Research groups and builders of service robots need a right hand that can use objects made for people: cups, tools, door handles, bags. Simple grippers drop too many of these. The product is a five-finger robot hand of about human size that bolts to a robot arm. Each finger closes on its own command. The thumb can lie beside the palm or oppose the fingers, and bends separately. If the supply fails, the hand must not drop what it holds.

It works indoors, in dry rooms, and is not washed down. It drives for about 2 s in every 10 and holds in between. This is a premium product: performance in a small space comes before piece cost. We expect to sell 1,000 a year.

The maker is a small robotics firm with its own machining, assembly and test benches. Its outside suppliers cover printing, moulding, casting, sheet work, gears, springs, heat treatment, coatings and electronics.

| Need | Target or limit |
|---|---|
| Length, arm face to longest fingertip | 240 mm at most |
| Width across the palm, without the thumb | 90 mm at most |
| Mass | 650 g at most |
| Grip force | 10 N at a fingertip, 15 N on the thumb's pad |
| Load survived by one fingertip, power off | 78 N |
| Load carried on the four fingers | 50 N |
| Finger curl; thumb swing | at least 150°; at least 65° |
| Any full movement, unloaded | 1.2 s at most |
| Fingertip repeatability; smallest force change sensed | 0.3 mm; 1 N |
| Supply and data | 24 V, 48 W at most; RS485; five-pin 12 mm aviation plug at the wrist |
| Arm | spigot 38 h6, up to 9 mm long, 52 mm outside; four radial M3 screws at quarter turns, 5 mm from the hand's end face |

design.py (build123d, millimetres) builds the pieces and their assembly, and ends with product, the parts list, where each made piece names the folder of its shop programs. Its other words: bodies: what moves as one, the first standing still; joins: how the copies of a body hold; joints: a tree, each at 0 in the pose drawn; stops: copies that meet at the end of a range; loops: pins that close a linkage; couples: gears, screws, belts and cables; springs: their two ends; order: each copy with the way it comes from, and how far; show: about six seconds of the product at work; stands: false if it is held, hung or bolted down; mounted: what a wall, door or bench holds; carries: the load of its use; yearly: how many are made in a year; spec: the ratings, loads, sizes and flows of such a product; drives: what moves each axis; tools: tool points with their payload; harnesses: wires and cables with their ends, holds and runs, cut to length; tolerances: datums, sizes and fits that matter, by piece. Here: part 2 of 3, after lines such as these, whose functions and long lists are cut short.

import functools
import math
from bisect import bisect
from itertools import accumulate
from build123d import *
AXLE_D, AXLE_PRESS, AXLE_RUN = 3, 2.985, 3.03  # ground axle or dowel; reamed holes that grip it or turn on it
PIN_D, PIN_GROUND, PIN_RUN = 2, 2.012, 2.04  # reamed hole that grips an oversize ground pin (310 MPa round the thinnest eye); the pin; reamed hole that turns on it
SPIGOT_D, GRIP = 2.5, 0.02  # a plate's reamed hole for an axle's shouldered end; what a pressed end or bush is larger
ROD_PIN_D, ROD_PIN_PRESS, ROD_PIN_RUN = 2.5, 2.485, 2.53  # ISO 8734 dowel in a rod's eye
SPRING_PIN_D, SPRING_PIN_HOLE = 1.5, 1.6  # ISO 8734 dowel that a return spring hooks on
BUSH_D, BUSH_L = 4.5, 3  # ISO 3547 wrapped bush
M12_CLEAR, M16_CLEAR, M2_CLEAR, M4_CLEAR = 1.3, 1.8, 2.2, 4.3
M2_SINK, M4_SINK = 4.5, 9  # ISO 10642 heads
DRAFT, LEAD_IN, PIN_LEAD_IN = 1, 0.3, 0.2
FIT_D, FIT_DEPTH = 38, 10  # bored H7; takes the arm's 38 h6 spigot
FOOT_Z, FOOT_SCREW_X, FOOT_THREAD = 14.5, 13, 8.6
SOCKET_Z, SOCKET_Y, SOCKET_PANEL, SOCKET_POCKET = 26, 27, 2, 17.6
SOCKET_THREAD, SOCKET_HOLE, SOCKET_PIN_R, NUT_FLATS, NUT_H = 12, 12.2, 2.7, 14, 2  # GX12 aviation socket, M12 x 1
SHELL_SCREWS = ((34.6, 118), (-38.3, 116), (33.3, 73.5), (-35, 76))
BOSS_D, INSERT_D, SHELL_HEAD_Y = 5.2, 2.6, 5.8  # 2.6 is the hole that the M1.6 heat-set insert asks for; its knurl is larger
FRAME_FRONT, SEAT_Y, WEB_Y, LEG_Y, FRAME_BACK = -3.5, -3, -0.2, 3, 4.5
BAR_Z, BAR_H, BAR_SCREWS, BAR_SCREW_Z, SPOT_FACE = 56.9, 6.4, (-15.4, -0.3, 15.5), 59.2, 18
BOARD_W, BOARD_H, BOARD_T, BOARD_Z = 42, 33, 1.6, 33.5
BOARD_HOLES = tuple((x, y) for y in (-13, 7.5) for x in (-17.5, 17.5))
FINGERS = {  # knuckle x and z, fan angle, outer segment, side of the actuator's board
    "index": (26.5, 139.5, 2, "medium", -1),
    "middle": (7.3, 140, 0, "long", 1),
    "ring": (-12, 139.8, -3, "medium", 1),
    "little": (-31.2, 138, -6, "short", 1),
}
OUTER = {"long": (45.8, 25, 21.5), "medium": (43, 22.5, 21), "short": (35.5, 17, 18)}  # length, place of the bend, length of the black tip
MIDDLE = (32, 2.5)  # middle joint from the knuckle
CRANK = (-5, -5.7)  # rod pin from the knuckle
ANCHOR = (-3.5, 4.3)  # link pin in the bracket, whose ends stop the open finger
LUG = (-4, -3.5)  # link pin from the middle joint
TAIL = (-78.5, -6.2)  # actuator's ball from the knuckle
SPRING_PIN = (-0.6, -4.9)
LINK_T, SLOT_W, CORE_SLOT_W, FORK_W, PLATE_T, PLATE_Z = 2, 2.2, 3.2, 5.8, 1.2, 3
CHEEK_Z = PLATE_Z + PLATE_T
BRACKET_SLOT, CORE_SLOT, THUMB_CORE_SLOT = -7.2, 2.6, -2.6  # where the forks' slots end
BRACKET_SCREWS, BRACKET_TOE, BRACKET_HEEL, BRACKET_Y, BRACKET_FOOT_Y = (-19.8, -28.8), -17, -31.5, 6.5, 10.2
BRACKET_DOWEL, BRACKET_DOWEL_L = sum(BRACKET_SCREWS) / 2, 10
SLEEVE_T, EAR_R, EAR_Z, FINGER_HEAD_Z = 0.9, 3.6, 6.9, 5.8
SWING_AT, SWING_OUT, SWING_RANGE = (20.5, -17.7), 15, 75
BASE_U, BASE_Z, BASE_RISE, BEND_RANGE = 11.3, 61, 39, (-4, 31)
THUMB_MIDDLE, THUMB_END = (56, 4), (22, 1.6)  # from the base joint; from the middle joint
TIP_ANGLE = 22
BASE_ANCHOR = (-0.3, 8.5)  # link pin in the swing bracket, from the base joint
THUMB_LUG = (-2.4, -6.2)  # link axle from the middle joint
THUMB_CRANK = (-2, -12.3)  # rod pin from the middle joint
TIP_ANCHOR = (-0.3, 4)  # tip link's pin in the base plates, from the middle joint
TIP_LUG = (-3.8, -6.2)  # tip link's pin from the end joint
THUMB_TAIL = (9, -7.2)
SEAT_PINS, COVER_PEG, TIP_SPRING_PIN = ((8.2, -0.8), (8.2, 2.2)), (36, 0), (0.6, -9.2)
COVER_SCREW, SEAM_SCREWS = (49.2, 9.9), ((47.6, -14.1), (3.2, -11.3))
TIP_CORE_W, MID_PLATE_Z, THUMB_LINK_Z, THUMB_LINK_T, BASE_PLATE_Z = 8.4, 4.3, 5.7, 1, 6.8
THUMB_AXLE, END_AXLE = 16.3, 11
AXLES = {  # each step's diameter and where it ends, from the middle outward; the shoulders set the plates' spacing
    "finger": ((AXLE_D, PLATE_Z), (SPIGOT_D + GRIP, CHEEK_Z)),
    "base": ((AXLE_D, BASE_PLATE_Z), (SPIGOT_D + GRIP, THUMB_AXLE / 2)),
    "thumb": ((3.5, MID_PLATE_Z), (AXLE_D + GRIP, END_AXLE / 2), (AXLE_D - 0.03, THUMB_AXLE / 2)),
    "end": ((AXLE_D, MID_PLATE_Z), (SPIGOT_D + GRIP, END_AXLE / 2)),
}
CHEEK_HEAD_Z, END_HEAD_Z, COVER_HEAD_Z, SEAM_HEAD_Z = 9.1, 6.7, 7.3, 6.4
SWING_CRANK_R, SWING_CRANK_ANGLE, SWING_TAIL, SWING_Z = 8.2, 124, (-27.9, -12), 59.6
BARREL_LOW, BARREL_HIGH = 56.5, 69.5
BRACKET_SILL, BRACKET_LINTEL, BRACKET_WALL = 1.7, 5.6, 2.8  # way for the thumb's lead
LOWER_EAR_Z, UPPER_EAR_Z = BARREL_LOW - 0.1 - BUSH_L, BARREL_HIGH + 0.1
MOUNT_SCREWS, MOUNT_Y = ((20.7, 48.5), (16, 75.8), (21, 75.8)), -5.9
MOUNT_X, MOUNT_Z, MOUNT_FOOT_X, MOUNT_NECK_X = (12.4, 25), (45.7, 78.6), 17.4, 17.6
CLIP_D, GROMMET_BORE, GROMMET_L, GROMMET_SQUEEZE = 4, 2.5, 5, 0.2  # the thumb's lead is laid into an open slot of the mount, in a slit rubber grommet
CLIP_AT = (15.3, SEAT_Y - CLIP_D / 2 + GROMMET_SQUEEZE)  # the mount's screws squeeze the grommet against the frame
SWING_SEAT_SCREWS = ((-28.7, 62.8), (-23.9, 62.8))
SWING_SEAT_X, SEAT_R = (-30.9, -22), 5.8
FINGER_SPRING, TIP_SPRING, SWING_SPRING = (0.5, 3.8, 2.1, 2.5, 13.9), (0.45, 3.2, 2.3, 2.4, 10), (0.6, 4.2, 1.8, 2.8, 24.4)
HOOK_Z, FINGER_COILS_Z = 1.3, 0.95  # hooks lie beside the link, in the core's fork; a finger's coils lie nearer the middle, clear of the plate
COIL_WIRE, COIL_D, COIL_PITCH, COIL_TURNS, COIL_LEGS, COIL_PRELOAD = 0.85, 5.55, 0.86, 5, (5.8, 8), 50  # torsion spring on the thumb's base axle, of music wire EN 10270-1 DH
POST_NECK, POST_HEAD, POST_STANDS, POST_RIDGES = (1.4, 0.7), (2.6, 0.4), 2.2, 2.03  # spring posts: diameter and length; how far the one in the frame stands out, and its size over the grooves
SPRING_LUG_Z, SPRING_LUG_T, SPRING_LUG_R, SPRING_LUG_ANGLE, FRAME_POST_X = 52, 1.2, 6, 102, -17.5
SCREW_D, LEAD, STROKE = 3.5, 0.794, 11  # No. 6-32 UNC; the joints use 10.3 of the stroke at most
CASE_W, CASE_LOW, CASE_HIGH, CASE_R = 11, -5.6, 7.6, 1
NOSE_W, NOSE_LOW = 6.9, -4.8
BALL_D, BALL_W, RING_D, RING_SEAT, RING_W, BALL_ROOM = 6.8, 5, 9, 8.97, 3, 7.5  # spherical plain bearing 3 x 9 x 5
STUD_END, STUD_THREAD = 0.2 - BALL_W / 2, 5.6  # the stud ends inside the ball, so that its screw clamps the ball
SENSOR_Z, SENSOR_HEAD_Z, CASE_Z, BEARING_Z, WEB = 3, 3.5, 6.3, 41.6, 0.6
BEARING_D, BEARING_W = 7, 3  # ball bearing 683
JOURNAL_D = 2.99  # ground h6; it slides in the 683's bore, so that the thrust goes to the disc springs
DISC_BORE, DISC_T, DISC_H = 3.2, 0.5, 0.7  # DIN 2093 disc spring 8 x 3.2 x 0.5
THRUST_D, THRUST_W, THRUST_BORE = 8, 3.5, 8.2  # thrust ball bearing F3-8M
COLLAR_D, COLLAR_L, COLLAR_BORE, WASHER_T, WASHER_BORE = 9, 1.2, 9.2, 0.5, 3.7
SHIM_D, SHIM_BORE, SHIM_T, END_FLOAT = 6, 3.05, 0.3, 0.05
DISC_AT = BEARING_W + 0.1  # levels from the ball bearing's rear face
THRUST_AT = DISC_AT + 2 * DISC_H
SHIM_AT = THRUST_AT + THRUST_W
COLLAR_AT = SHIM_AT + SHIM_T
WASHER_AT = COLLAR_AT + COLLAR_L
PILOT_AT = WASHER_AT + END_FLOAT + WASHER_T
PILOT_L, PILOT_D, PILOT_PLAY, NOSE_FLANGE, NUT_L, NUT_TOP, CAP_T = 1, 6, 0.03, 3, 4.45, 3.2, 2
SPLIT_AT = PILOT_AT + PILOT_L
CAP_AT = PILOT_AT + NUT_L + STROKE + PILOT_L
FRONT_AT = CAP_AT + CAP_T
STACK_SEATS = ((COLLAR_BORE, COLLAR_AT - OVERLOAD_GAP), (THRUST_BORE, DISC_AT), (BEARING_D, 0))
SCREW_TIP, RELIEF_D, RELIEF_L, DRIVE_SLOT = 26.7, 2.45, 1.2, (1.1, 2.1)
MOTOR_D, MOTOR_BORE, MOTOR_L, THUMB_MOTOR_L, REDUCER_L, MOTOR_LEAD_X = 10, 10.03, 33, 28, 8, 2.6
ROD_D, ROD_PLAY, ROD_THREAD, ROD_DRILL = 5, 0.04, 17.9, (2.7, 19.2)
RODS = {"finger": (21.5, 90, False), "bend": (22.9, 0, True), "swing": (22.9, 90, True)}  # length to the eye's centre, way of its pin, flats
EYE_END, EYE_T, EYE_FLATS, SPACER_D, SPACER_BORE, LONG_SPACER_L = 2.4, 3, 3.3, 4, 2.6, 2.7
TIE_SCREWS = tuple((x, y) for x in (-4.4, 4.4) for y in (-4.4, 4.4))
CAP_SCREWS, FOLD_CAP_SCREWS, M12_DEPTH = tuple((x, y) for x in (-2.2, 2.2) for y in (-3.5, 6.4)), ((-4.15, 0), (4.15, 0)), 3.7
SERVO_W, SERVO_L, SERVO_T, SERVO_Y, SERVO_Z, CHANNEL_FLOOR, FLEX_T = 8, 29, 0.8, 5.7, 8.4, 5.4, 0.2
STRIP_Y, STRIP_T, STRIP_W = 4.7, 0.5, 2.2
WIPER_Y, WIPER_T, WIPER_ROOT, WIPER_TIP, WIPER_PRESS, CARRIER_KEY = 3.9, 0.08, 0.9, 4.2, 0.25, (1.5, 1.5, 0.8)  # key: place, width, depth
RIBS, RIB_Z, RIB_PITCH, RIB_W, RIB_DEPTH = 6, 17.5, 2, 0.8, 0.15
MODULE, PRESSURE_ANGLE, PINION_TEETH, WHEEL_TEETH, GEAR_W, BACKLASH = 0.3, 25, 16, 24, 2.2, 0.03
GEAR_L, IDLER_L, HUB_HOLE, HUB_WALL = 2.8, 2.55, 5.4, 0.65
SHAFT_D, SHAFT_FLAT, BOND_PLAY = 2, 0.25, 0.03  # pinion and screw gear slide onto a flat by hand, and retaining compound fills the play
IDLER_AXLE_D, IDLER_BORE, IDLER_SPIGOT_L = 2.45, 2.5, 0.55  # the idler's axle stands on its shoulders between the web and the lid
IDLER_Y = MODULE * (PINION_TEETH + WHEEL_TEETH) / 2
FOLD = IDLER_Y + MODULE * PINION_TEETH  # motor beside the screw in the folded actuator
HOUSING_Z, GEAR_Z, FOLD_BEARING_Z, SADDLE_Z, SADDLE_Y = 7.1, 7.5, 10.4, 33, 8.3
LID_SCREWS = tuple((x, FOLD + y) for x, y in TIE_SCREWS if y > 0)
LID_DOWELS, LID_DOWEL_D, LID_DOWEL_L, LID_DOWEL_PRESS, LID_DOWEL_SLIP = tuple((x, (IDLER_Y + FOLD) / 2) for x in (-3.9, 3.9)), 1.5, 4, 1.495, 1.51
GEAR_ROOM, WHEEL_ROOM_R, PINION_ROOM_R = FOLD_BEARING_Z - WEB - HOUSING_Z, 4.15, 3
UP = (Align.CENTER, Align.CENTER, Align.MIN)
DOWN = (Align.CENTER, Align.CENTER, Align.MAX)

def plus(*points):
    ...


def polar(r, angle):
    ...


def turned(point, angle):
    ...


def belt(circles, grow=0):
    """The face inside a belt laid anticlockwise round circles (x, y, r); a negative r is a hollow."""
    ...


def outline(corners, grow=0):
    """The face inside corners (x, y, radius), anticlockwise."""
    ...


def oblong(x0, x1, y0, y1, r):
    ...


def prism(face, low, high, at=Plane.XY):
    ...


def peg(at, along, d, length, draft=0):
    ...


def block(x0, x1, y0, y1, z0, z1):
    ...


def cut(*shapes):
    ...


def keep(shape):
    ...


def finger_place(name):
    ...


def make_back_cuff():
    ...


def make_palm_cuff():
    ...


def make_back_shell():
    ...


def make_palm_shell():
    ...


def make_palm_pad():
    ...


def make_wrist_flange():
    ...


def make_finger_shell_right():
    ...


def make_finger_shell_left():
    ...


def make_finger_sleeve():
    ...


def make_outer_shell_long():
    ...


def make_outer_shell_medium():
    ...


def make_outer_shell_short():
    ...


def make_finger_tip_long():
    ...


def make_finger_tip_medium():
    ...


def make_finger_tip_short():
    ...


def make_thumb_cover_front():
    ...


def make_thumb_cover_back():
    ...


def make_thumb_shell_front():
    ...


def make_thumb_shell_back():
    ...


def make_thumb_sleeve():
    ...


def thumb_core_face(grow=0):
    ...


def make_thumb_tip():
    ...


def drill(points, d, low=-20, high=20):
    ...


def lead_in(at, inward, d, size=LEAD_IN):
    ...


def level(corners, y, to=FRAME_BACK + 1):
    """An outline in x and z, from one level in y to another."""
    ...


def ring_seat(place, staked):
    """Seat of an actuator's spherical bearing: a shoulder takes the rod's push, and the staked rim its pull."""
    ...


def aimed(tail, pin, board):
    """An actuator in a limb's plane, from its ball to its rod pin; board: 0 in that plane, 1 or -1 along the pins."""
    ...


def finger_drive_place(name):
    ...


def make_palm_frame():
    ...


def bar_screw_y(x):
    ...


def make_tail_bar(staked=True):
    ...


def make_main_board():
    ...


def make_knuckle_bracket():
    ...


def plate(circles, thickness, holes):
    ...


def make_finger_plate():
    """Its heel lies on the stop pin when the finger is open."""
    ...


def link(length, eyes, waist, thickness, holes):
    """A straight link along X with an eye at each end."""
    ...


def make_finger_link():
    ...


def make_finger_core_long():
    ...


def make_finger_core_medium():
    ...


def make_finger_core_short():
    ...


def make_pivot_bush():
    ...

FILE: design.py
def axle(steps):
    end = steps[-1][1]
    with BuildPart() as pin:
        for d, z in steps:
            Cylinder(d / 2, 2 * z)
        rims = pin.edges().filter_by(GeomType.CIRCLE).sort_by(Axis.Z)
        chamfer([rims[0], rims[-1]], 0.15)
        Hole(0.625)
        for side in (1, -1):  # M1.6 for the shells' screws
            cut(peg((0, 0, side * end), (0, 0, -side), 1.6, 5))
    return pin.part


def make_finger_axle():
    return axle(AXLES["finger"])


def make_base_axle():
    return axle(AXLES["base"])


def make_thumb_axle():
    return axle(AXLES["thumb"])


def make_end_axle():
    return axle(AXLES["end"])


# ======== Thumb linkage

SWING_PIN = plus(SWING_AT, polar(SWING_CRANK_R, SWING_CRANK_ANGLE))
BRACKET_CRANK, BRACKET_ANCHOR = polar(SWING_CRANK_R, SWING_CRANK_ANGLE + SWING_OUT), plus((BASE_U, 0), turned(BASE_ANCHOR, BASE_RISE))
BRACKET_POST, FRAME_POST = polar(SPRING_LUG_R, SPRING_LUG_ANGLE + SWING_OUT), (FRAME_POST_X, FRAME_FRONT, SPRING_LUG_Z - POST_NECK[1] / 2)
SEAT_CORNER = (THUMB_TAIL[0] - 3, 4)  # of the thumb seat; the torsion spring's leg presses on it


def make_thumb_mount():
    """The ears' necks leave a straight way for a press to the swing rod pin."""
    (x, y), (left, right), top = SWING_AT, MOUNT_X, UPPER_EAR_Z + BUSH_L
    arm = belt(((x, y, 3.8), (right - 0.1, MOUNT_Y - 2.2, -2.2), (right, MOUNT_Y, 0), (right, MOUNT_Y + 1, 0), (left, MOUNT_Y + 1, 0), (left + 1, MOUNT_Y - 0.9, 1), (MOUNT_NECK_X - 2.4, MOUNT_Y - 4.8, -2.4)))
    with BuildPart() as mount:
        add(level(oblong(*MOUNT_X, *MOUNT_Z, 2), MOUNT_Y, SEAT_Y))
        add([prism(arm, z, z + BUSH_L) for z in (LOWER_EAR_Z, UPPER_EAR_Z)])
        drill([SWING_AT], BUSH_D, 40, 90)
        lead_in((*SWING_AT, LOWER_EAR_Z), (0, 0, 1), BUSH_D)
        lead_in((*SWING_AT, top), (0, 0, -1), BUSH_D)
        cut(level(oblong(8, 18.6, BARREL_LOW - 0.1, 64.8, 1.6), -30, 0), level(oblong(8, MOUNT_FOOT_X, 40, LOWER_EAR_Z, 1.6), -30, 0))  # the thumb's lead passes behind the swing actuator's rod
        cut(prism(belt(((*CLIP_AT, CLIP_D / 2), (CLIP_AT[0], 0, CLIP_D / 2))), LOWER_EAR_Z - 2, BARREL_LOW + 2))
        with Locations(*(Plane((x, MOUNT_Y, z), z_dir=(0, -1, 0)) for x, z in MOUNT_SCREWS)):
            CounterSinkHole(M2_CLEAR / 2, M2_SINK / 2, 4, 90)
    return mount.part


def make_swing_bracket():
    """X along the thumb, Z up the swing axis from the level of the base joint."""
    low, high, rod, lug, half = BARREL_LOW - BASE_Z, BARREL_HIGH - BASE_Z, SWING_Z - BASE_Z, SPRING_LUG_Z - BASE_Z, END_AXLE / 2
    crank, anchor, sill, lintel, wall = BRACKET_CRANK, BRACKET_ANCHOR, BRACKET_SILL, BRACKET_LINTEL, BRACKET_WALL
    side = belt(((-12, lug, 0), (5.6, lug + 1, 1), (8.4, low - 1.6, -1.6), (BASE_U, low + 4.2, 4.2), (11.2, 6.9, -2.6), (anchor[0], high - 2.2, 2.2), (-3.5, high, 0), (-3.5, sill, 0), (-12, sill, 0)))
    plan = belt(((1, -1, 4.5), (20, -half, 0), (20, half, 0), (1.6, half + 2.2, -2.2), (*BRACKET_POST, 1.9), (*crank, 2.3), (-5.7, 0.7, -2.2)))
    with BuildPart() as bracket:
        add(prism(side, -10, 10, Plane.XZ))
        keep(prism(plan, lug, high))
        add(peg((BASE_U, -BASE_PLATE_Z + 0.1, 0), (0, 1, 0), 7, 2 * BASE_PLATE_Z - 0.2))
        cut(prism(outline(oblong(-14, -3.1, rod - 1.6, rod + 1.6, 1.55)), -10, 10, Plane.XZ))  # fork for the rod's eye
        cut(prism(outline(oblong(-14, 5.4, lug + SPRING_LUG_T, low, 1.55)), -10, 10, Plane.XZ), block(-14, BRACKET_POST[0] - 1.9, -10, 10, lug - 1, low - 1))  # the spring's lug reaches round the lower ear
        cut(prism(outline(oblong(-14, 0, sill, lintel, 1.6)), -10, 10, Plane.XZ), prism(outline(oblong(-14, 4.6, sill, lintel, 1.6)), -10, wall, Plane.XZ))  # the thumb's lead crosses the axis here
        for start, floor in ((3, sill), (4.4, -(COIL_D + COIL_WIRE) / 2), (9, lug)):  # channel for the lead, ledge for the torsion spring's leg, room for its coils
            cut(prism(outline(oblong(start, 20, -wall, wall, 1.6)), floor, 12))
        drill([(0, 0)], AXLE_PRESS)
        drill([(0, 0)], AXLE_D + 0.2, lug, low - 1)
        drill([crank], ROD_PIN_PRESS)
        drill([BRACKET_POST], PIN_D, lug, low - 1)
        cut(peg((BASE_U, -10, 0), (0, 1, 0), BUSH_D, 20), peg((anchor[0], -10, anchor[1]), (0, 1, 0), PIN_D, 20))
        for end in (1, -1):
            lead_in((BASE_U, end * (BASE_PLATE_Z - 0.1), 0), (0, -end, 0), BUSH_D)
    return bracket.part


def make_bracket_post():
    (neck, neck_l), (head, head_l) = POST_NECK, POST_HEAD
    with BuildPart() as post:
        Cylinder(PIN_GROUND / 2, SPRING_LUG_T, align=DOWN)
        chamfer(post.edges().group_by(Axis.Z)[0], 0.15)
        Cylinder(neck / 2, neck_l, align=UP)
        with Locations((0, 0, neck_l)):
            Cylinder(head / 2, head_l, align=UP)
    return post.part


def coil_angle():
    """How far the torsion spring is wound, from its leg on the bracket's ledge to its leg on the thumb seat."""
    over_corner = math.atan2(SEAT_CORNER[1], SEAT_CORNER[0]) + math.asin((COIL_D + COIL_WIRE) / 2 / math.hypot(*SEAT_CORNER))
    return 360 * COIL_TURNS + BASE_RISE + round(math.degrees(over_corner), 1)


def coil_path():
    coils = Edge.make_helix(COIL_PITCH, COIL_PITCH * coil_angle() / 360, COIL_D / 2)
    return Edge.make_line(coils @ 0 - Vector(0, COIL_LEGS[0]), coils @ 0), coils, Edge.make_line(coils @ 1, coils @ 1 + Vector(*polar(COIL_LEGS[1], coil_angle() + 90)))


def make_bend_spring():
    with BuildPart() as spring:
        for stretch in coil_path():
            with BuildSketch(Plane(stretch @ 0, z_dir=((stretch % 0).X, (stretch % 0).Y, 0))):
                Circle(COIL_WIRE / 2)
            sweep(path=stretch, is_frenet=True)
    return spring.part


def swing_drive_place():
    return Pos(0, 0, SWING_Z) * aimed(SWING_TAIL, SWING_PIN, 1)


SWING_RING = Pos(*SWING_TAIL, SWING_Z) * Rot(0, 90, 0)
THUMB_RING = Pos(*THUMB_TAIL) * Rot(0, 90, 0)


def make_swing_seat(staked=True):
    x, y = SWING_TAIL
    with BuildPart() as seat:
        add(prism(belt(((y, SWING_Z, SEAT_R), (SEAT_Y, SWING_Z - SEAT_R, 0), (SEAT_Y, SWING_Z + SEAT_R, 0))), *SWING_SEAT_X, Plane.YZ))
        cut(block(x + RING_W / 2, 0, -30, MOUNT_Y, 40, 90))
        ring_seat(SWING_RING, staked)
        cut(*(peg((x, 0, z), (0, -1, 0), 2, 6.7) for x, z in SWING_SEAT_SCREWS))
    return seat.part


def make_thumb_seat(staked=True):
    (x, y), (rear, top) = THUMB_TAIL, SEAT_CORNER
    with BuildPart() as seat:
        add(prism(outline(((y - SEAT_R, -BASE_PLATE_Z, 4), (top, -BASE_PLATE_Z, 0), (top, BASE_PLATE_Z, 0), (y - SEAT_R, BASE_PLATE_Z, 4))), rear, x + RING_W / 2, Plane.YZ))
        ring_seat(THUMB_RING, staked)
        drill(SEAT_PINS, PIN_D)
    return seat.part


def make_thumb_base_plate():
    anchor = plus(THUMB_MIDDLE, TIP_ANCHOR)
    rim = ((0, 0, 3.6), (9, -2, 3), (36, -0.4, 3.4), (49, -5.2, -6), (*THUMB_MIDDLE, 3), (*anchor, 2.2), (49.4, 9.9, -3.4), (14, 5.5, 3))
    return plate(rim, PLATE_T, {SPIGOT_D: [(0, 0)], AXLE_D: [THUMB_MIDDLE, COVER_PEG], PIN_D: [anchor, *SEAT_PINS]})


def make_thumb_middle_plate():
    rim = ((*THUMB_CRANK, 2.4), (*THUMB_END, 2.8), (16.2, 6.6, -4.2), (3.6, 4.2, -2.2), (0, 0, 2.75), (*THUMB_LUG, 2.9))
    return plate(rim, PLATE_T, {AXLE_D: [(0, 0), THUMB_LUG], SPIGOT_D: [THUMB_END], ROD_PIN_RUN: [THUMB_CRANK], SPRING_PIN_HOLE: [TIP_SPRING_PIN]})


def make_thumb_link():
    length = math.dist(BASE_ANCHOR, plus(THUMB_MIDDLE, THUMB_LUG))
    return link(length, (2.2, 2.8), 3.6, THUMB_LINK_T, {PIN_RUN: [(0, 0)], AXLE_D: [(length, 0)]})


def make_tip_link():
    length = math.dist(TIP_ANCHOR, plus(THUMB_END, TIP_LUG))
    return link(length, (2.1, 2.2), 2.8, LINK_T, {PIN_RUN: [(0, 0), (length, 0)]})


def make_thumb_core():
    with BuildPart() as core:
        extrude(thumb_core_face(), TIP_CORE_W / 2, both=True)
        cut(block(-14, THUMB_CORE_SLOT, -10, 10, -CORE_SLOT_W / 2, CORE_SLOT_W / 2))
        drill([(0, 0)], AXLE_RUN)
        drill([turned(TIP_LUG, -TIP_ANGLE)], PIN_D)
        lead_in((*turned(TIP_LUG, -TIP_ANGLE), TIP_CORE_W / 2), (0, 0, -1), PIN_D, PIN_LEAD_IN)
    return core.part


# ======== Linear servo actuators

ROD_POCKET = ((-2.65, -2.65, 2.6), (2.65, -2.65, 2.6), (2.65, STRIP_Y + STRIP_T, 1.55), (-2.65, STRIP_Y + STRIP_T, 1.55))
NUT_FLANGE = ((-2.55, -2.55, 2.5), (2.55, -2.55, 2.5), (2.55, NUT_TOP, 0.8), (-2.55, NUT_TOP, 0.8))


def case_outline(top=CASE_HIGH):
    return oblong(-CASE_W / 2, CASE_W / 2, CASE_LOW, top, CASE_R)


def board_channel(fold=0):
    """The servo board lies on two ledges, open from above for the iron; the channel is potted in silicone after the test."""
    for half, floor in ((SERVO_W / 2 + 0.1, SERVO_Y), (SERVO_W / 2 - 0.6, CHANNEL_FLOOR)):
        cut(block(-half, half, fold + floor, fold + CASE_HIGH, 0, 60))


def bearing_stack(z):
    """Seats for the ball bearing at z, the disc springs with the thrust bearing, and the screw's collar."""
    for d, floor in STACK_SEATS:
        drill([(0, 0)], d, z + floor, z + SPLIT_AT)
    lead_in((0, 0, z + SPLIT_AT), (0, 0, -1), COLLAR_BORE)
    drill(TIE_SCREWS, 1.2, z + SPLIT_AT - M12_DEPTH, z + SPLIT_AT)


def make_motor_case():
    with BuildPart() as case:
        add(prism(outline(case_outline()), CASE_Z, BEARING_Z + SPLIT_AT))
        board_channel()
        cut(block(0.6 - SERVO_W / 2, SERVO_W / 2 - 0.6, 0, CASE_HIGH, CASE_Z, SERVO_Z + 0.6))  # for the motor's leads
        drill([(0, 0)], MOTOR_BORE, CASE_Z, BEARING_Z - WEB)
        drill([(0, 0)], HUB_HOLE, CASE_Z, BEARING_Z)
        bearing_stack(BEARING_Z)
        drill(TIE_SCREWS, 1.2, CASE_Z, CASE_Z + M12_DEPTH)
        groove = (outline(case_outline(), 1) - outline(case_outline(), -RIB_DEPTH)).face()
        cut(*(prism(groove, RIB_Z + k * RIB_PITCH, RIB_Z + k * RIB_PITCH + RIB_W) for k in range(RIBS)))
    return case.part


def nose_face(folded):
    if not folded:
        return outline(oblong(-NOSE_W / 2, NOSE_W / 2, NOSE_LOW, CASE_HIGH, CASE_R))
    half = ((*FOLD_CAP_SCREWS[1], 1.1), (5.5, 3.3, -2.05), (2.3, 4.6, 1.1))
    return belt(((0, 0, 3.9), *half, *((-x, y, r) for x, y, r in reversed(half))))


def nose(folded):
    """Guides the rod's flange; its pilot holds the pull washer. Levels from the ball bearing."""
    with BuildPart() as case:
        add(peg((0, 0, PILOT_AT), (0, 0, 1), COLLAR_BORE - PILOT_PLAY, PILOT_L))
        add(prism(outline(case_outline(nose_face(folded).bounding_box().max.Y)), SPLIT_AT, SPLIT_AT + NOSE_FLANGE))
        add(prism(nose_face(folded), SPLIT_AT, CAP_AT))
        cut(prism(outline(ROD_POCKET), PILOT_AT, CAP_AT))
        if not folded:  # for the position sensor's tail
            cut(block(-1.6, 1.6, 0, CASE_HIGH, SPLIT_AT, SPLIT_AT + 0.6))
        drill([(0, 0)], PILOT_D, CAP_AT - PILOT_L - 0.1, CAP_AT)
        drill(TIE_SCREWS, M12_CLEAR, PILOT_AT, SPLIT_AT + NOSE_FLANGE)
        drill(FOLD_CAP_SCREWS if folded else CAP_SCREWS, 1.2, CAP_AT - M12_DEPTH, CAP_AT)
    return case.part


def nose_cap(folded):
    with BuildPart() as cap:
        add(prism(nose_face(folded), CAP_AT, FRONT_AT))
        if folded:  # the position sensor's tail passes over it
            cut(block(-5, 5, STRIP_Y - 0.1, CASE_HIGH, CAP_AT, FRONT_AT))
        add(peg((0, 0, CAP_AT), (0, 0, -1), PILOT_D - PILOT_PLAY, PILOT_L))
        drill([(0, 0)], ROD_D, 0, FRONT_AT)
        drill(FOLD_CAP_SCREWS if folded else CAP_SCREWS, M12_CLEAR, 0, FRONT_AT)
    return cap.part


def make_screw_case():
    return nose(False)


def make_front_cap():
    return nose_cap(False)


def make_folded_case():
    return nose(True)


def make_folded_cap():
    return nose_cap(True)


def make_gear_lid():
    with BuildPart() as lid:
        extrude(outline(case_outline(FOLD + SERVO_Y)), HOUSING_Z - CASE_Z, dir=(0, 0, 1))
        drill(TIE_SCREWS + LID_SCREWS, M12_CLEAR)
        drill([(0, IDLER_Y)], PIN_D)
        drill(LID_DOWELS, LID_DOWEL_SLIP)
    return lid.part


def make_gear_housing():
    split, side = FOLD_BEARING_Z + SPLIT_AT, ((*TIE_SCREWS[3], -1.5), (0, IDLER_Y, PINION_ROOM_R), (*LID_DOWELS[1], -1.55))
    with BuildPart() as housing:
        add(prism(outline(case_outline(FOLD + CASE_HIGH)), HOUSING_Z, SADDLE_Z))
        cut(block(-CASE_W, CASE_W, CASE_LOW, SADDLE_Y, split, SADDLE_Z))  # a saddle runs on under the board
        board_channel(FOLD)
        cut(prism(belt(((0, 0, WHEEL_ROOM_R), *side, (0, FOLD, PINION_ROOM_R), *((-x, y, r) for x, y, r in reversed(side)))), HOUSING_Z, HOUSING_Z + GEAR_ROOM))
        bearing_stack(FOLD_BEARING_Z)
        drill([(0, FOLD)], MOTOR_BORE, FOLD_BEARING_Z, SADDLE_Z)
        drill([(0, 0), (0, FOLD)], HUB_HOLE)
        drill([(0, IDLER_Y)], PIN_D, HOUSING_Z, FOLD_BEARING_Z + 1.2)
        drill(LID_DOWELS, LID_DOWEL_PRESS, HOUSING_Z, FOLD_BEARING_Z + 0.5)
        drill(TIE_SCREWS + LID_SCREWS, 1.2, HOUSING_Z, HOUSING_Z + M12_DEPTH)
    return housing.part


def lead_screw(rear):
    """Journal, collar, relief and thread. Levels from the ball bearing."""
    journal, thread, start = JOURNAL_D / 2, SCREW_D / 2, WASHER_AT + RELIEF_L
    with BuildPart() as screw:
        with BuildSketch(Plane.XZ):
            Polygon((0, rear), (journal - 0.2, rear), (journal, rear + 0.2), (journal, COLLAR_AT), (COLLAR_D / 2, COLLAR_AT), (COLLAR_D / 2, WASHER_AT), (RELIEF_D / 2, WASHER_AT),
                    (RELIEF_D / 2, start), (thread, start), (thread, SCREW_TIP - 0.4), (thread - 0.4, SCREW_TIP), (0, SCREW_TIP), align=None)
        revolve(axis=Axis.Z)
    return screw.part


def make_lead_screw():
    with BuildPart() as screw:
        add(lead_screw(0))
        cut(block(-2, 2, -DRIVE_SLOT[0] / 2, DRIVE_SLOT[0] / 2, 0, DRIVE_SLOT[1]))  # the bearing's inner ring hoops the slot
    return screw.part


def make_thumb_lead_screw():
    rear = GEAR_Z - FOLD_BEARING_Z
    with BuildPart() as screw:
        add(lead_screw(rear))
        cut(block(-2, 2, JOURNAL_D / 2 - SHAFT_FLAT, 2, rear, rear + GEAR_L))  # the gear seats on the flat's end
    return screw.part


def make_pull_washer():
    return tube(COLLAR_D, WASHER_BORE, -WASHER_T, 0)


def make_long_eye_spacer():
    return tube(SPACER_D, SPACER_BORE, -LONG_SPACER_L, 0)


def push_rod(length, eye_angle, flats):
    """The rod is the screw's nut and ends in its own eye; the flats of its flange keep it from turning."""
    r, (key_z, key_w, key_depth) = (ROD_D - ROD_PLAY) / 2, CARRIER_KEY
    eye, tip = Pos(0, 0, length) * Rot(0, 0, eye_angle), (math.sqrt(r**2 - EYE_END**2), length + EYE_END)
    with BuildPart() as rod:
        with BuildSketch(Plane.YZ):
            with BuildLine():
                Polyline(tip, (0, tip[1]), (0, 0), (r, 0), (r, length))
                RadiusArc((r, length), tip, -r)
            make_face()
        revolve(axis=Axis.Z)
        extrude(outline(NUT_FLANGE), NUT_L, dir=(0, 0, 1))
        cut(block(-4, 4, NUT_TOP - key_depth, NUT_TOP, key_z, key_z + key_w))
        drill([(0, 0)], SCREW_D, 0, ROD_THREAD)
        drill([(0, 0)], ROD_DRILL[0], 0, ROD_DRILL[1])
        cut(eye * peg((-3, 0, 0), (1, 0, 0), ROD_PIN_RUN, 6))
        if flats:
            cut(eye * block(EYE_T / 2, 4, -4, 4, -EYE_FLATS, 3), eye * block(-4, -EYE_T / 2, -4, 4, -EYE_FLATS, 3))
    return rod.part


def make_push_rod():
    return push_rod(*RODS["finger"])


def make_long_push_rod():
    return push_rod(*RODS["bend"])


def make_swing_push_rod():
    return push_rod(*RODS["swing"])


def gear_bore(d, flat):
    with BuildSketch() as bore:
        Circle(d / 2)
        if flat:
            split(bisect_by=Plane.YZ.offset(d / 2 - flat), keep=Keep.BOTTOM)
    return bore.sketch.face()


def gear(teeth, bore, length, flat=0):
    """An involute spur gear with a hub; a tooth, and the flat of its bore, lie on +X."""
    pitch = MODULE * teeth / 2
    base, tip, root = pitch * math.cos(math.radians(PRESSURE_ANGLE)), pitch + MODULE, pitch - 1.25 * MODULE
    involute = lambda r: math.degrees(math.sqrt(max((r / base) ** 2 - 1, 0)) - math.acos(min(base / r, 1)))
    half = lambda r: 90 / teeth - math.degrees(BACKLASH / 2 / pitch) + involute(pitch) - involute(r)
    edges = []
    for at in (k * 360 / teeth for k in range(teeth)):
        rise, fall = ([polar(r, at + way * half(r)) for r in (root, pitch, tip)] for way in (-1, 1))
        edges += [Edge.make_three_point_arc(*rise), Edge.make_line(rise[2], fall[2]), Edge.make_three_point_arc(*fall[::-1]), Edge.make_line(fall[0], polar(root, at + 360 / teeth - half(root)))]
    with BuildPart() as wheel:
        extrude(Face(Wire(edges)), GEAR_W, dir=(0, 0, 1))
        Cylinder(round(bore, 1) / 2 + HUB_WALL, length, align=UP)
        cut(prism(gear_bore(bore, flat), 0, length))
    return wheel.part


def make_screw_gear():
    return gear(WHEEL_TEETH, AXLE_D + BOND_PLAY, GEAR_L, SHAFT_FLAT)


def make_idler_gear():
    return gear(PINION_TEETH, IDLER_BORE, IDLER_L)


def make_motor_pinion():
    return gear(PINION_TEETH, SHAFT_D + BOND_PLAY, GEAR_L, SHAFT_FLAT)


def make_idler_axle():
    with BuildPart() as pin:
        Cylinder(PIN_GROUND / 2, GEAR_ROOM + 2 * IDLER_SPIGOT_L)
        chamfer(pin.edges().filter_by(GeomType.CIRCLE), 0.1)
        Cylinder(IDLER_AXLE_D / 2, GEAR_ROOM)
    return pin.part


def make_servo_board():
    with BuildPart() as board:
        with BuildSketch():
            Rectangle(SERVO_L, SERVO_W)
        extrude(amount=SERVO_T)
    return board.part


# ======== Bought parts

def tube(outer, inner, low, high):
    with BuildPart() as ring:
        with BuildSketch(Plane.XY.offset(low)):
            Circle(outer / 2)
            Circle(inner / 2, mode=Mode.SUBTRACT)
        extrude(amount=high - low)
    return ring.part


def ribbon(points, x, width, outward):
    """A flexible tail whose inner face runs through points (y, z); outward: the way along Z that its back faces."""
    back = [(y + FLEX_T * (k > 0), z + outward * FLEX_T * (k < len(points) - 1)) for k, (y, z) in enumerate(points)]
    return prism(Face(Wire.make_polygon([*points, *back[::-1]])), x - width / 2, x + width / 2, Plane.YZ)


def gear_motor(length, to_board, shaft):
    """Coreless motor with its planetary reducer, behind the output face; two flat leads fold from its rear onto the servo board."""
    pads = SERVO_Y + SERVO_T
    with BuildPart() as motor:
        Cylinder(MOTOR_D / 2, length, align=DOWN)
        cut(tube(MOTOR_D + 1, MOTOR_D - 0.4, -REDUCER_L - 0.3, -REDUCER_L))
        drill([(0, 0)], shaft + 0.06, -4, 0)
        add([ribbon(((2, -length), (MOTOR_D / 2, -length), (pads, to_board - length), (pads, to_board + 1.7 - length)), x, 1.1, -1) for x in (-MOTOR_LEAD_X, MOTOR_LEAD_X)])
    return motor.part


def make_gear_motor():
    return gear_motor(MOTOR_L, SERVO_Z - (BEARING_Z - WEB - MOTOR_L), AXLE_D)


def make_thumb_gear_motor():
    return gear_motor(THUMB_MOTOR_L, FOLD_BEARING_Z + THUMB_MOTOR_L - SERVO_Z - SERVO_L, SHAFT_D)


def make_motor_shaft():
    flat = DRIVE_SLOT[0] / 2 - 0.02
    with BuildPart() as shaft:
        add(peg((0, 0, -3.95), (0, 0, 1), AXLE_D, 6.25))
        cut(block(-2, 2, flat, 2, 0.2, 4), block(-2, 2, -2, -flat, 0.2, 4), tube(4, AXLE_D - 0.1, 0.2, 4))  # driving tang
    return shaft.part


def make_thumb_motor_shaft():
    end = FOLD_BEARING_Z - GEAR_Z
    with BuildPart() as shaft:
        add(peg((0, 0, -3.95), (0, 0, 1), SHAFT_D, 3.95 + end))
        chamfer(shaft.edges().group_by(Axis.Z)[-1], PIN_LEAD_IN)
        cut(block(-2, 2, SHAFT_D / 2 - SHAFT_FLAT, 2, end - GEAR_L, end))
    return shaft.part


def force_sensor(fold):
    """A load cell that is the actuator's rear cap, with a tapped stud for the ball and a flexible tail to the servo board."""
    pads = fold + SERVO_Y + SERVO_T
    with BuildPart() as cell:
        add(peg((0, 0, STUD_END), (0, 0, 1), 3, BALL_W))
        chamfer(cell.edges().group_by(Axis.Z)[0], LEAD_IN)
        add(peg((0, 0, BALL_W / 2), (0, 0, 1), 4.4, 1))
        add(prism(outline(case_outline(-CASE_LOW)), SENSOR_Z, CASE_Z))
        drill([(0, 0)], 2, STUD_END, STUD_END + STUD_THREAD)
        drill(TIE_SCREWS, M12_CLEAR)
        drill(TIE_SCREWS, 2.6, 0, SENSOR_HEAD_Z)
        add(ribbon(((5, CASE_Z), (pads, CASE_Z), (pads, SERVO_Z + 1.7)), 0, 2.8, -1))
    return cell.part

def position_sensor(fold):
    """A conductive plastic strip beside the screw, with its tail to the servo board."""
    z, pads, end = FOLD_BEARING_Z if fold else BEARING_Z, fold + SERVO_Y + SERVO_T, SERVO_Z + SERVO_L
    rise = z + THUMB_MOTOR_L + 0.05 if fold else z + SPLIT_AT + 0.2
    with BuildPart() as strip:
        add(block(-STRIP_W / 2, STRIP_W / 2, STRIP_Y, STRIP_Y + STRIP_T, z + SPLIT_AT + 0.2, rise if fold else z + CAP_AT - 0.05))
        add(ribbon(((STRIP_Y, rise), (fold + MOTOR_D / 2, rise), (pads, end if fold else rise), (pads, end - 1.7)), 0, STRIP_W, 1))
    return strip.part


def make_wiper():
    """A spring leaf, as it stands before the strip presses it down."""
    leaf = ((WIPER_Y, 0.3), (WIPER_Y, WIPER_ROOT), (STRIP_Y + WIPER_PRESS - WIPER_T, WIPER_TIP))
    with BuildPart() as wiper:
        with BuildSketch(Plane.YZ):
            Polygon(*leaf[::-1], *((y + WIPER_T, z) for y, z in leaf), align=None)
        extrude(amount=0.8, both=True)
    return wiper.part


def make_wiper_carrier():
    """The insulating slider that the leaf is moulded into; its key lies in the rod's groove."""
    key_z, key_w, key_depth = CARRIER_KEY
    with BuildPart() as carrier:
        add(block(-1.6, 1.6, NUT_TOP, NUT_TOP + 0.5, 0.1, NUT_L - 0.1))
        add(block(-1.2, 1.2, NUT_TOP, STRIP_Y - 0.4, 0.1, WIPER_ROOT))
        add(block(-1.6, 1.6, NUT_TOP - key_depth + 0.1, NUT_TOP, key_z + 0.02, key_z + key_w - 0.02))
        cut(make_wiper())
    return carrier.part


def make_disc_spring():
    with BuildPart() as disc:
        with BuildSketch(Plane.XZ):
            Polygon((THRUST_D / 2, 0), (THRUST_D / 2, DISC_T), (DISC_BORE / 2, DISC_H), (DISC_BORE / 2, DISC_H - DISC_T), align=None)
        revolve(axis=Axis.Z)
    return disc.part


def extension_spring(sizes, hooks, pins, crossed=0, aside=0):
    """Along X from the centre of one pin to that of the other; crossed: the first hook's turn; aside: the coils from the hooks."""
    wire, outside, eye, start, length = sizes
    r = (eye + wire) / 2
    with BuildPart() as spring:
        add(Pos(0, 0, aside) * Rot(0, 90, 0) * tube(outside, outside - 2 * wire, start, start + length))
        for at, pin, coil, inward, turn in ((0, pins[0], start + wire, 1, crossed), (math.dist(*hooks), pins[1], start + length - wire, -1, 0)):
            centre = at + inward * (r - wire / 2 - pin / 2)
            add(Pos(centre, 0, 0) * Rot(turn, 0, 0) * Solid.make_torus(r, wire / 2))
            add(peg((centre + inward * r, 0, 0), (inward, 0, 0), 0.9 * wire, abs(coil - centre) - r))
            add(peg((coil, 0, aside), (-inward, 0, 0), outside - wire, wire))
    return spring.part


def make_lead_grommet():
    """As it sits round the lead, before the frame flattens it."""
    with BuildPart() as grommet:
        add(tube(CLIP_D, GROMMET_BORE, -GROMMET_L / 2, GROMMET_L / 2))
        cut(block(-CLIP_D, 0, -0.05, 0.05, -GROMMET_L, GROMMET_L))
    return grommet.part


def make_frame_post():
    """DIN 1469 grooved pin with a neck for a spring."""
    neck, neck_l = POST_NECK
    with BuildPart() as post:
        add(peg((0, 0, POST_STANDS + 1.2), (0, 0, -1), POST_RIDGES, 8))
        cut(tube(3, neck, POST_STANDS - neck_l / 2 - 0.2, POST_STANDS + neck_l / 2 + 0.2))
    return post.part


def make_tail_ball():
    with BuildPart() as ball:
        Sphere(BALL_D / 2)
        Box(BALL_D + 1, BALL_D + 1, BALL_W, mode=Mode.INTERSECT)
        Hole(1.52)
    return ball.part


def make_tail_ring():
    with BuildPart() as ring:
        Cylinder(RING_D / 2, RING_W)
        chamfer(ring.edges().filter_by(GeomType.CIRCLE), 0.3)
        Sphere(BALL_D / 2 + 0.02, mode=Mode.SUBTRACT)
    return ring.part


def dowel(d, length):
    with BuildPart() as pin:
        Cylinder(d / 2, length)
        chamfer(pin.edges().filter_by(GeomType.CIRCLE), 0.1)
    return pin.part


def cap_screw(d, length, head, key):
    with BuildPart() as screw:
        Cylinder(head / 2, d, align=UP)
        Cylinder(d / 2, length, align=DOWN)
        with BuildSketch(Plane.XY.offset(d)):
            RegularPolygon(key / 2, 6, major_radius=False)
        extrude(amount=-0.55 * d, mode=Mode.SUBTRACT)
    return screw.part


def sunk_screw(d, length, key):
    with BuildPart() as screw:
        Cone(d / 2, 1.12 * d, 0.62 * d, align=DOWN)
        Cylinder(d / 2, length, align=DOWN)
        with BuildSketch():
            RegularPolygon(key / 2, 6, major_radius=False)
        extrude(amount=-0.44 * d, mode=Mode.SUBTRACT)
    return screw.part


def pan_screw(d, length, head, high, point=0):
    with BuildPart() as screw:
        Cylinder(head / 2, high, align=UP)
        fillet(screw.edges().group_by(Axis.Z)[-1], high / 2)
        Cylinder(d / 2, length - point, align=DOWN)
        if point:
            with Locations((0, 0, -length)):
                Cone(d / 10, d / 2, point, align=UP)
        with BuildSketch(Plane.XY.offset(high)):
            Rectangle(head / 2, head / 8)
            Rectangle(head / 8, head / 2)
        extrude(amount=-0.6 * high, mode=Mode.SUBTRACT)
    return screw.part


def hex_nut(d, flats, high):
    with BuildPart() as nut:
        with BuildSketch():
            RegularPolygon(flats / 2, 6, major_radius=False)
            Circle(d / 2, mode=Mode.SUBTRACT)
        extrude(amount=high)
    return nut.part


def socket_pin(number):
    return polar(SOCKET_PIN_R, 54 + 72 * number)


def make_socket_shell():
    """GX12 panel socket; its flange lies on the panel at z = 0."""
    with BuildPart() as shell:
        add(peg((0, 0, -5), (0, 0, 1), SOCKET_THREAD, 12))
        chamfer(shell.edges().group_by(Axis.Z)[-1], 0.4)
        Cylinder(7.5, 1.5, align=UP)
        Hole(4.8)
    return shell.part


def make_socket_insert():
    with BuildPart() as insert:
        add(peg((0, 0, -5), (0, 0, 1), 9.63, 7))
        add(block(-0.8, 0.8, 3.8, 4.7, 2, 6))  # key
        drill([socket_pin(k) for k in range(1, 6)], 1)
    return insert.part


def make_socket_pins():
    with BuildPart() as pins:
        add([peg((*socket_pin(k), -8), (0, 0, 1), 1, 14) for k in range(1, 6)])
    return pins.part


# ======== Places

def along(start, end):
    return Pos(*start) * Rot(0, 0, math.degrees(math.atan2(end[1] - start[1], end[0] - start[0])))


def spot(place, x=0, y=0, z=0):
    return [round(v, 4) for v in (place * Pos(x, y, z)).position]


def way(place, x=0, y=0, z=0):
    return [round(v, 6) for v in ((place * Pos(x, y, z)).position - place.position).normalized()]


def each(piece, places, *spots):
    """Copies of a piece at the same spots in each of several places."""
    return [place * at * piece for place in places for at in spots or [Pos()]]


def both_sides(at, z):
    return Pos(*at, z), Pos(*at, -z) * OVER


OVER = Rot(180, 0, 0)
HAND = [Pos()]
KNUCKLES = [finger_place(name) for name in FINGERS]
OUTERS = [place * Pos(*MIDDLE) for place in KNUCKLES]
SIZED = {size: [place for place, finger in zip(OUTERS, FINGERS.values()) if finger[3] == size] for size in OUTER}
SWING = Pos(*SWING_AT, BASE_Z) * Rot(0, 0, -SWING_OUT)
BASE = SWING * Pos(BASE_U, 0, 0) * Rot(90, 0, 0) * Rot(0, 0, BASE_RISE)
MID = BASE * Pos(*THUMB_MIDDLE)
TIP = MID * Pos(*THUMB_END) * Rot(0, 0, TIP_ANGLE)
IN_LINE = [finger_drive_place(name) for name in FINGERS]
FOLDED = [BASE * aimed(THUMB_TAIL, plus(THUMB_MIDDLE, THUMB_CRANK), 0), swing_drive_place()]
DRIVES = IN_LINE + FOLDED
REACHES = [math.dist(TAIL, CRANK)] * 4 + [math.dist(THUMB_TAIL, plus(THUMB_MIDDLE, THUMB_CRANK)), math.dist(SWING_TAIL, SWING_PIN)]
NUTS = [place * Pos(0, 0, reach - RODS[kind][0]) for place, reach, kind in zip(DRIVES, REACHES, ["finger"] * 4 + ["bend", "swing"])]
BEARINGS = [place * Pos(0, 0, BEARING_Z) for place in IN_LINE] + [place * Pos(0, 0, FOLD_BEARING_Z) for place in FOLDED]
MOTORS = [place * Pos(0, 0, BEARING_Z - WEB) for place in IN_LINE] + [place * Pos(0, FOLD, FOLD_BEARING_Z) * Rot(0, 180, 0) for place in FOLDED]
SERVOS = [place * Location(Plane((0, SERVO_Y + FOLD * (k > 3), SERVO_Z + SERVO_L / 2), x_dir=(0, 0, 1), z_dir=(0, 1, 0))) for k, place in enumerate(DRIVES)]
RINGS = IN_LINE + [BASE * THUMB_RING, SWING_RING]
FINGER_HOOKS, TIP_HOOKS = (SPRING_PIN, plus(MIDDLE, LUG)), (TIP_SPRING_PIN, plus(THUMB_END, TIP_LUG))
SWING_HOOKS = (FRAME_POST_X, FRAME_FRONT - POST_STANDS), plus(SWING_AT, polar(SPRING_LUG_R, SPRING_LUG_ANGLE))
COIL = BASE * Rot(0, 0, -90 - BASE_RISE) * Pos(0, 0, -COIL_PITCH * coil_angle() / 720)
BOARD = Location(Plane((0, FRAME_BACK, BOARD_Z), x_dir=(-1, 0, 0), z_dir=(0, 1, 0)))
SOCKET = Location(Plane((0, SOCKET_Y, SOCKET_Z), x_dir=(-1, 0, 0), z_dir=(0, 1, 0)))
GROMMET = Pos(*CLIP_AT, LOWER_EAR_Z + BUSH_L / 2)
FROM_PALM, FROM_BACK = Rot(90, 0, 0), Rot(-90, 0, 0)

if __name__ == "__main__":
    pivot_screw, short_pin, bush = pan_screw(1.6, 4, 3.2, 1.3), dowel(PIN_GROUND, 4), tube(BUSH_D, AXLE_RUN, 0, BUSH_L)
    case_screw, thumb_motor, thumb_shaft = pan_screw(1.2, 6, 1.8, 0.5), make_thumb_gear_motor(), make_thumb_motor_shaft()
    assembly = Compound(children=[
        Pos() * make_wrist_flange(),  # Wrist flange-1
        Pos() * make_palm_frame(),  # Palm frame-1
        Pos() * make_tail_bar(),  # Tail bar-1
        Pos() * make_thumb_mount(),  # Thumb mount-1
        GROMMET * make_lead_grommet(),  # Lead grommet-1
        Pos() * make_swing_seat(),  # Swing seat-1
        BOARD * make_main_board(),  # Main board-1
        Pos() * make_back_shell(),  # Back shell-1
        Pos() * make_palm_shell(),  # Palm shell-1
        Pos() * make_palm_pad(),  # Palm pad-1
        Pos() * make_back_cuff(),  # Back cuff-1
        Pos() * make_palm_cuff(),  # Palm cuff-1
        SOCKET * make_socket_shell(),  # Socket shell-1
        SOCKET * make_socket_insert(),  # Socket insert-1
        SOCKET * make_socket_pins(),  # Socket pins-1
        SOCKET * Pos(0, 0, -SOCKET_PANEL - NUT_H) * hex_nut(SOCKET_THREAD, NUT_FLATS, NUT_H),  # Socket nut-1
        *each(sunk_screw(4, 12, 2.5), HAND, *(Pos(x, 0, FIT_DEPTH) * OVER for x in (-FOOT_SCREW_X, FOOT_SCREW_X))),  # Flange screw
        *each(sunk_screw(2, 8, 1.3), HAND, *(Pos(x, bar_screw_y(x), BAR_SCREW_Z) * FROM_PALM for x in BAR_SCREWS[:2])),  # Tail bar screw
        Pos(BAR_SCREWS[2], SEAT_Y, BAR_SCREW_Z) * FROM_PALM * sunk_screw(2, 6, 1.3),  # Short bar screw-1
        *each(cap_screw(2, 10, 3.8, 1.5), KNUCKLES, *(Pos(x, BRACKET_FOOT_Y, 0) * FROM_BACK for x in BRACKET_SCREWS)),  # Bracket screw
        *each(dowel(AXLE_D, BRACKET_DOWEL_L), KNUCKLES, Pos(BRACKET_DOWEL, BRACKET_FOOT_Y - BRACKET_DOWEL_L / 2, 0) * FROM_BACK),  # Bracket dowel
        *each(sunk_screw(2, 6, 1.3), HAND, *(Pos(x, MOUNT_Y, z) * FROM_PALM for x, z in MOUNT_SCREWS)),  # Mount screw
        *each(sunk_screw(2, 5, 1.3), HAND, *(Pos(x, WEB_Y, z) * FROM_BACK for x, z in SWING_SEAT_SCREWS)),  # Seat screw
        *each(cap_screw(2, 6, 3.8, 1.5), [BOARD], *(Pos(*at, BOARD_T) for at in BOARD_HOLES)),  # Frame screw
        *each(cap_screw(1.6, 8, 3, 1.5), HAND, *(Pos(x, SHELL_HEAD_Y, z) * FROM_BACK for x, z in SHELL_SCREWS)),  # Shell screw
        *each(tube(INSERT_D, 1.6, -3, 0), HAND, *(Pos(x, 0, z) * FROM_BACK for x, z in SHELL_SCREWS)),  # Shell insert

        *each(make_knuckle_bracket(), KNUCKLES),  # Knuckle bracket
        *each(make_finger_plate(), KNUCKLES, Pos(0, 0, PLATE_Z), Pos(0, 0, -CHEEK_Z)),  # Finger plate
        *each(make_finger_shell_right(), KNUCKLES),  # Finger shell right
        *each(make_finger_shell_left(), KNUCKLES),  # Finger shell left
        *each(make_finger_sleeve(), KNUCKLES),  # Finger sleeve
        *each(make_finger_link(), KNUCKLES, along(ANCHOR, plus(MIDDLE, LUG)) * Pos(0, 0, -LINK_T / 2)),  # Finger link
        *each(make_finger_axle(), KNUCKLES, Pos(), Pos(*MIDDLE)),  # Finger axle
        *each(make_pivot_bush(), KNUCKLES, Pos(0, 0, FORK_W / 2), Pos(*MIDDLE, FORK_W / 2)),  # Pivot bush
        *each(dowel(PIN_GROUND, 8), KNUCKLES, Pos(*ANCHOR)),  # Stop pin
        *each(dowel(PIN_GROUND, 5.5), OUTERS, Pos(*LUG)),  # Link pin
        *each(dowel(ROD_PIN_D, 10), KNUCKLES, Pos(*CRANK)),  # Rod pin
        *each(dowel(SPRING_PIN_D, 8), KNUCKLES, Pos(*SPRING_PIN)),  # Hook pin
        *each(extension_spring(FINGER_SPRING, FINGER_HOOKS, (SPRING_PIN_D, PIN_GROUND), aside=FINGER_COILS_Z - HOOK_Z), KNUCKLES, along(*FINGER_HOOKS) * Pos(0, 0, HOOK_Z)),  # Finger spring
        *each(pivot_screw, KNUCKLES, *both_sides((0, 0), FINGER_HEAD_Z), *both_sides(MIDDLE, FINGER_HEAD_Z)),  # Pivot screw
        *each(make_finger_core_long(), SIZED["long"]),  # Finger core long
        *each(make_finger_core_medium(), SIZED["medium"]),  # Finger core medium
        *each(make_finger_core_short(), SIZED["short"]),  # Finger core short
        *each(make_outer_shell_long(), SIZED["long"]),  # Outer shell long
        *each(make_outer_shell_medium(), SIZED["medium"]),  # Outer shell medium
        *each(make_outer_shell_short(), SIZED["short"]),  # Outer shell short
        *each(make_finger_tip_long(), SIZED["long"]),  # Finger tip long
        *each(make_finger_tip_medium(), SIZED["medium"]),  # Finger tip medium
        *each(make_finger_tip_short(), SIZED["short"]),  # Finger tip short

        SWING * make_swing_bracket(),  # Swing bracket-1
        *each(bush, HAND, Pos(*SWING_AT, LOWER_EAR_Z), Pos(*SWING_AT, UPPER_EAR_Z)),  # Bush
        *each(bush, [BASE], *both_sides((0, 0), BASE_PLATE_Z - 0.1 - BUSH_L)),  # Bush
        *each(dowel(AXLE_D, 6), HAND, Pos(*SWING_AT, BARREL_LOW), Pos(*SWING_AT, UPPER_EAR_Z)),  # Swing pin
        Pos(*SWING_PIN, SWING_Z) * dowel(ROD_PIN_D, 6),  # Swing rod pin-1
        Pos(*SWING_HOOKS[1], SPRING_LUG_Z) * OVER * make_bracket_post(),  # Bracket post-1
        Pos(FRAME_POST) * FROM_PALM * make_frame_post(),  # Frame post-1
        along(*SWING_HOOKS) * Pos(0, 0, FRAME_POST[2]) * extension_spring(SWING_SPRING, SWING_HOOKS, [POST_NECK[0]] * 2, 90),  # Swing spring-1
        COIL * make_bend_spring(),  # Bend spring-1
        *each(make_thumb_base_plate(), [BASE], Pos(0, 0, BASE_PLATE_Z), Pos(0, 0, -BASE_PLATE_Z - PLATE_T)),  # Thumb base plate
        BASE * make_thumb_seat(),  # Thumb seat-1
        BASE * make_thumb_cover_front(),  # Thumb cover front-1
        BASE * make_thumb_cover_back(),  # Thumb cover back-1
        *each(make_thumb_link(), [BASE * along(BASE_ANCHOR, plus(THUMB_MIDDLE, THUMB_LUG))], Pos(0, 0, THUMB_LINK_Z), Pos(0, 0, -THUMB_LINK_Z - THUMB_LINK_T)),  # Thumb link
        *each(short_pin, [BASE], *both_sides(BASE_ANCHOR, THUMB_LINK_Z + THUMB_LINK_T - 2)),  # Short pin
        *each(dowel(PIN_GROUND, 16), [BASE], *(Pos(*at) for at in (*SEAT_PINS, plus(THUMB_MIDDLE, TIP_ANCHOR)))),  # Cross pin
        BASE * make_base_axle(),  # Base axle-1
        *each(make_thumb_axle(), [MID, MID * Pos(*THUMB_LUG)]),  # Thumb axle
        *each(make_end_axle(), [BASE * Pos(*COVER_SCREW), TIP]),  # End axle
        *each(make_thumb_middle_plate(), [MID], Pos(0, 0, MID_PLATE_Z), Pos(0, 0, -MID_PLATE_Z - PLATE_T)),  # Thumb middle plate
        MID * Pos(*THUMB_CRANK) * dowel(ROD_PIN_D, 12),  # Thumb rod pin-1
        MID * Pos(*TIP_SPRING_PIN) * dowel(SPRING_PIN_D, 12),  # Thumb hook pin-1
        MID * along(*TIP_HOOKS) * Pos(0, 0, HOOK_Z) * extension_spring(TIP_SPRING, TIP_HOOKS, (SPRING_PIN_D, PIN_GROUND)),  # Tip spring-1
        *each(make_long_eye_spacer(), [MID], *both_sides(THUMB_CRANK, MID_PLATE_Z)),  # Long eye spacer
        MID * make_thumb_shell_front(),  # Thumb shell front-1
        MID * make_thumb_shell_back(),  # Thumb shell back-1
        MID * make_thumb_sleeve(),  # Thumb sleeve-1
        MID * along(TIP_ANCHOR, plus(THUMB_END, TIP_LUG)) * Pos(0, 0, -LINK_T / 2) * make_tip_link(),  # Tip link-1
        MID * Pos(*plus(THUMB_END, TIP_LUG)) * dowel(PIN_GROUND, 8),  # Tip pin-1
        TIP * make_thumb_core(),  # Thumb core-1
        TIP * make_thumb_tip(),  # Thumb tip-1
        *each(pivot_screw, [BASE], *both_sides((0, 0), CHEEK_HEAD_Z), *both_sides(COVER_SCREW, COVER_HEAD_Z)),  # Pivot screw
        *each(pivot_screw, [MID], *both_sides((0, 0), CHEEK_HEAD_Z), *both_sides(THUMB_LUG, CHEEK_HEAD_Z), *both_sides(THUMB_END, END_HEAD_Z)),  # Pivot screw
        *each(pan_screw(1.4, 10, 2.7, 1.16, 1.1), [BASE], *(Pos(*at, -SEAM_HEAD_Z) * OVER for at in SEAM_SCREWS)),  # Seam screw

        *each(make_motor_case(), IN_LINE),  # Motor case
        *each(make_screw_case(), BEARINGS[:4]),  # Screw case
        *each(make_front_cap(), BEARINGS[:4]),  # Front cap
        *each(make_lead_screw(), BEARINGS[:4]),  # Lead screw
        *each(make_push_rod(), NUTS[:4]),  # Push rod
        *each(make_gear_motor(), MOTORS[:4]),  # Gear motor
        *each(make_motor_shaft(), MOTORS[:4]),  # Motor shaft
        *each(force_sensor(0), IN_LINE),  # Force sensor
        *each(position_sensor(0), IN_LINE),  # Potentiometer strip
        *each(make_gear_lid(), FOLDED, Pos(0, 0, CASE_Z)),  # Gear lid
        *each(make_gear_housing(), FOLDED),  # Gear housing
        *each(make_folded_case(), BEARINGS[4:]),  # Folded case
        *each(make_folded_cap(), BEARINGS[4:]),  # Folded cap
        *each(make_thumb_lead_screw(), BEARINGS[4:]),  # Thumb lead screw
        NUTS[4] * make_long_push_rod(),  # Long push rod-1
        NUTS[5] * make_swing_push_rod(),  # Swing push rod-1
        MOTORS[4] * thumb_motor,  # Bend gear motor-1
        MOTORS[4] * thumb_shaft,  # Bend motor shaft-1
        MOTORS[5] * thumb_motor,  # Swing gear motor-1
        MOTORS[5] * thumb_shaft,  # Swing motor shaft-1
        *each(make_screw_gear(), FOLDED, Pos(0, 0, GEAR_Z) * Rot(0, 0, 90)),  # Screw gear
        *each(make_idler_gear(), FOLDED, Pos(0, IDLER_Y, GEAR_Z + GEAR_W) * Rot(0, 0, 90 + 180 / PINION_TEETH) * OVER),  # Idler gear
        *each(make_motor_pinion(), FOLDED, Pos(0, FOLD, GEAR_Z) * Rot(0, 0, 90)),  # Motor pinion
        *each(make_idler_axle(), FOLDED, Pos(0, IDLER_Y, HOUSING_Z + GEAR_ROOM / 2)),  # Idler axle
        *each(dowel(LID_DOWEL_D, LID_DOWEL_L), FOLDED, *(Pos(*at, CASE_Z + LID_DOWEL_L / 2) for at in LID_DOWELS)),  # Lid dowel
        *each(force_sensor(FOLD), FOLDED),  # Thumb force sensor
        *each(position_sensor(FOLD), FOLDED),  # Thumb potentiometer strip
        *each(pan_screw(1.2, 4, 1.8, 0.5), FOLDED, *(Pos(*at, CASE_Z) * OVER for at in LID_SCREWS)),  # Lid screw
        *each(case_screw, DRIVES, *(Pos(*at, SENSOR_HEAD_Z) * OVER for at in TIE_SCREWS)),  # Sensor screw
        *each(case_screw, BEARINGS, *(Pos(*at, SPLIT_AT + NOSE_FLANGE) for at in TIE_SCREWS)),  # Tie screw
        *each(pan_screw(1.2, 5, 1.8, 0.5), [place * Pos(*at, FRONT_AT) for k, place in enumerate(BEARINGS) for at in (FOLD_CAP_SCREWS if k > 3 else CAP_SCREWS)]),  # Cap screw
        *each(tube(4.3, AXLE_D, 0, BEARING_W), BEARINGS),  # Bearing inner ring
        *each(tube(BEARING_D, 4.4, 0, BEARING_W), BEARINGS),  # Bearing outer ring
        *each(make_disc_spring(), BEARINGS, Pos(0, 0, DISC_AT), Pos(0, 0, THRUST_AT) * OVER),  # Disc spring
        *each(tube(THRUST_D, DISC_BORE, 0, THRUST_W - 1), BEARINGS, Pos(0, 0, THRUST_AT)),  # Thrust housing washer
        *each(tube(THRUST_D - 0.2, AXLE_D, -1, 0), BEARINGS, Pos(0, 0, SHIM_AT)),  # Thrust shaft washer
        *each(tube(SHIM_D, SHIM_BORE, 0, SHIM_T), BEARINGS, Pos(0, 0, SHIM_AT)),  # Thrust shim
        *each(make_pull_washer(), BEARINGS, Pos(0, 0, PILOT_AT)),  # Pull washer
        *each(make_wiper(), NUTS),  # Wiper
        *each(make_wiper_carrier(), NUTS),  # Wiper carrier
        *each(make_servo_board(), SERVOS),  # Servo board
        *each(make_tail_ball(), DRIVES),  # Tail ball
        *each(make_tail_ring(), RINGS),  # Tail ring
        *each(cap_screw(2, 5, 3.8, 1.5), DRIVES, Pos(0, 0, -BALL_W / 2) * OVER),  # Tail screw
    ])
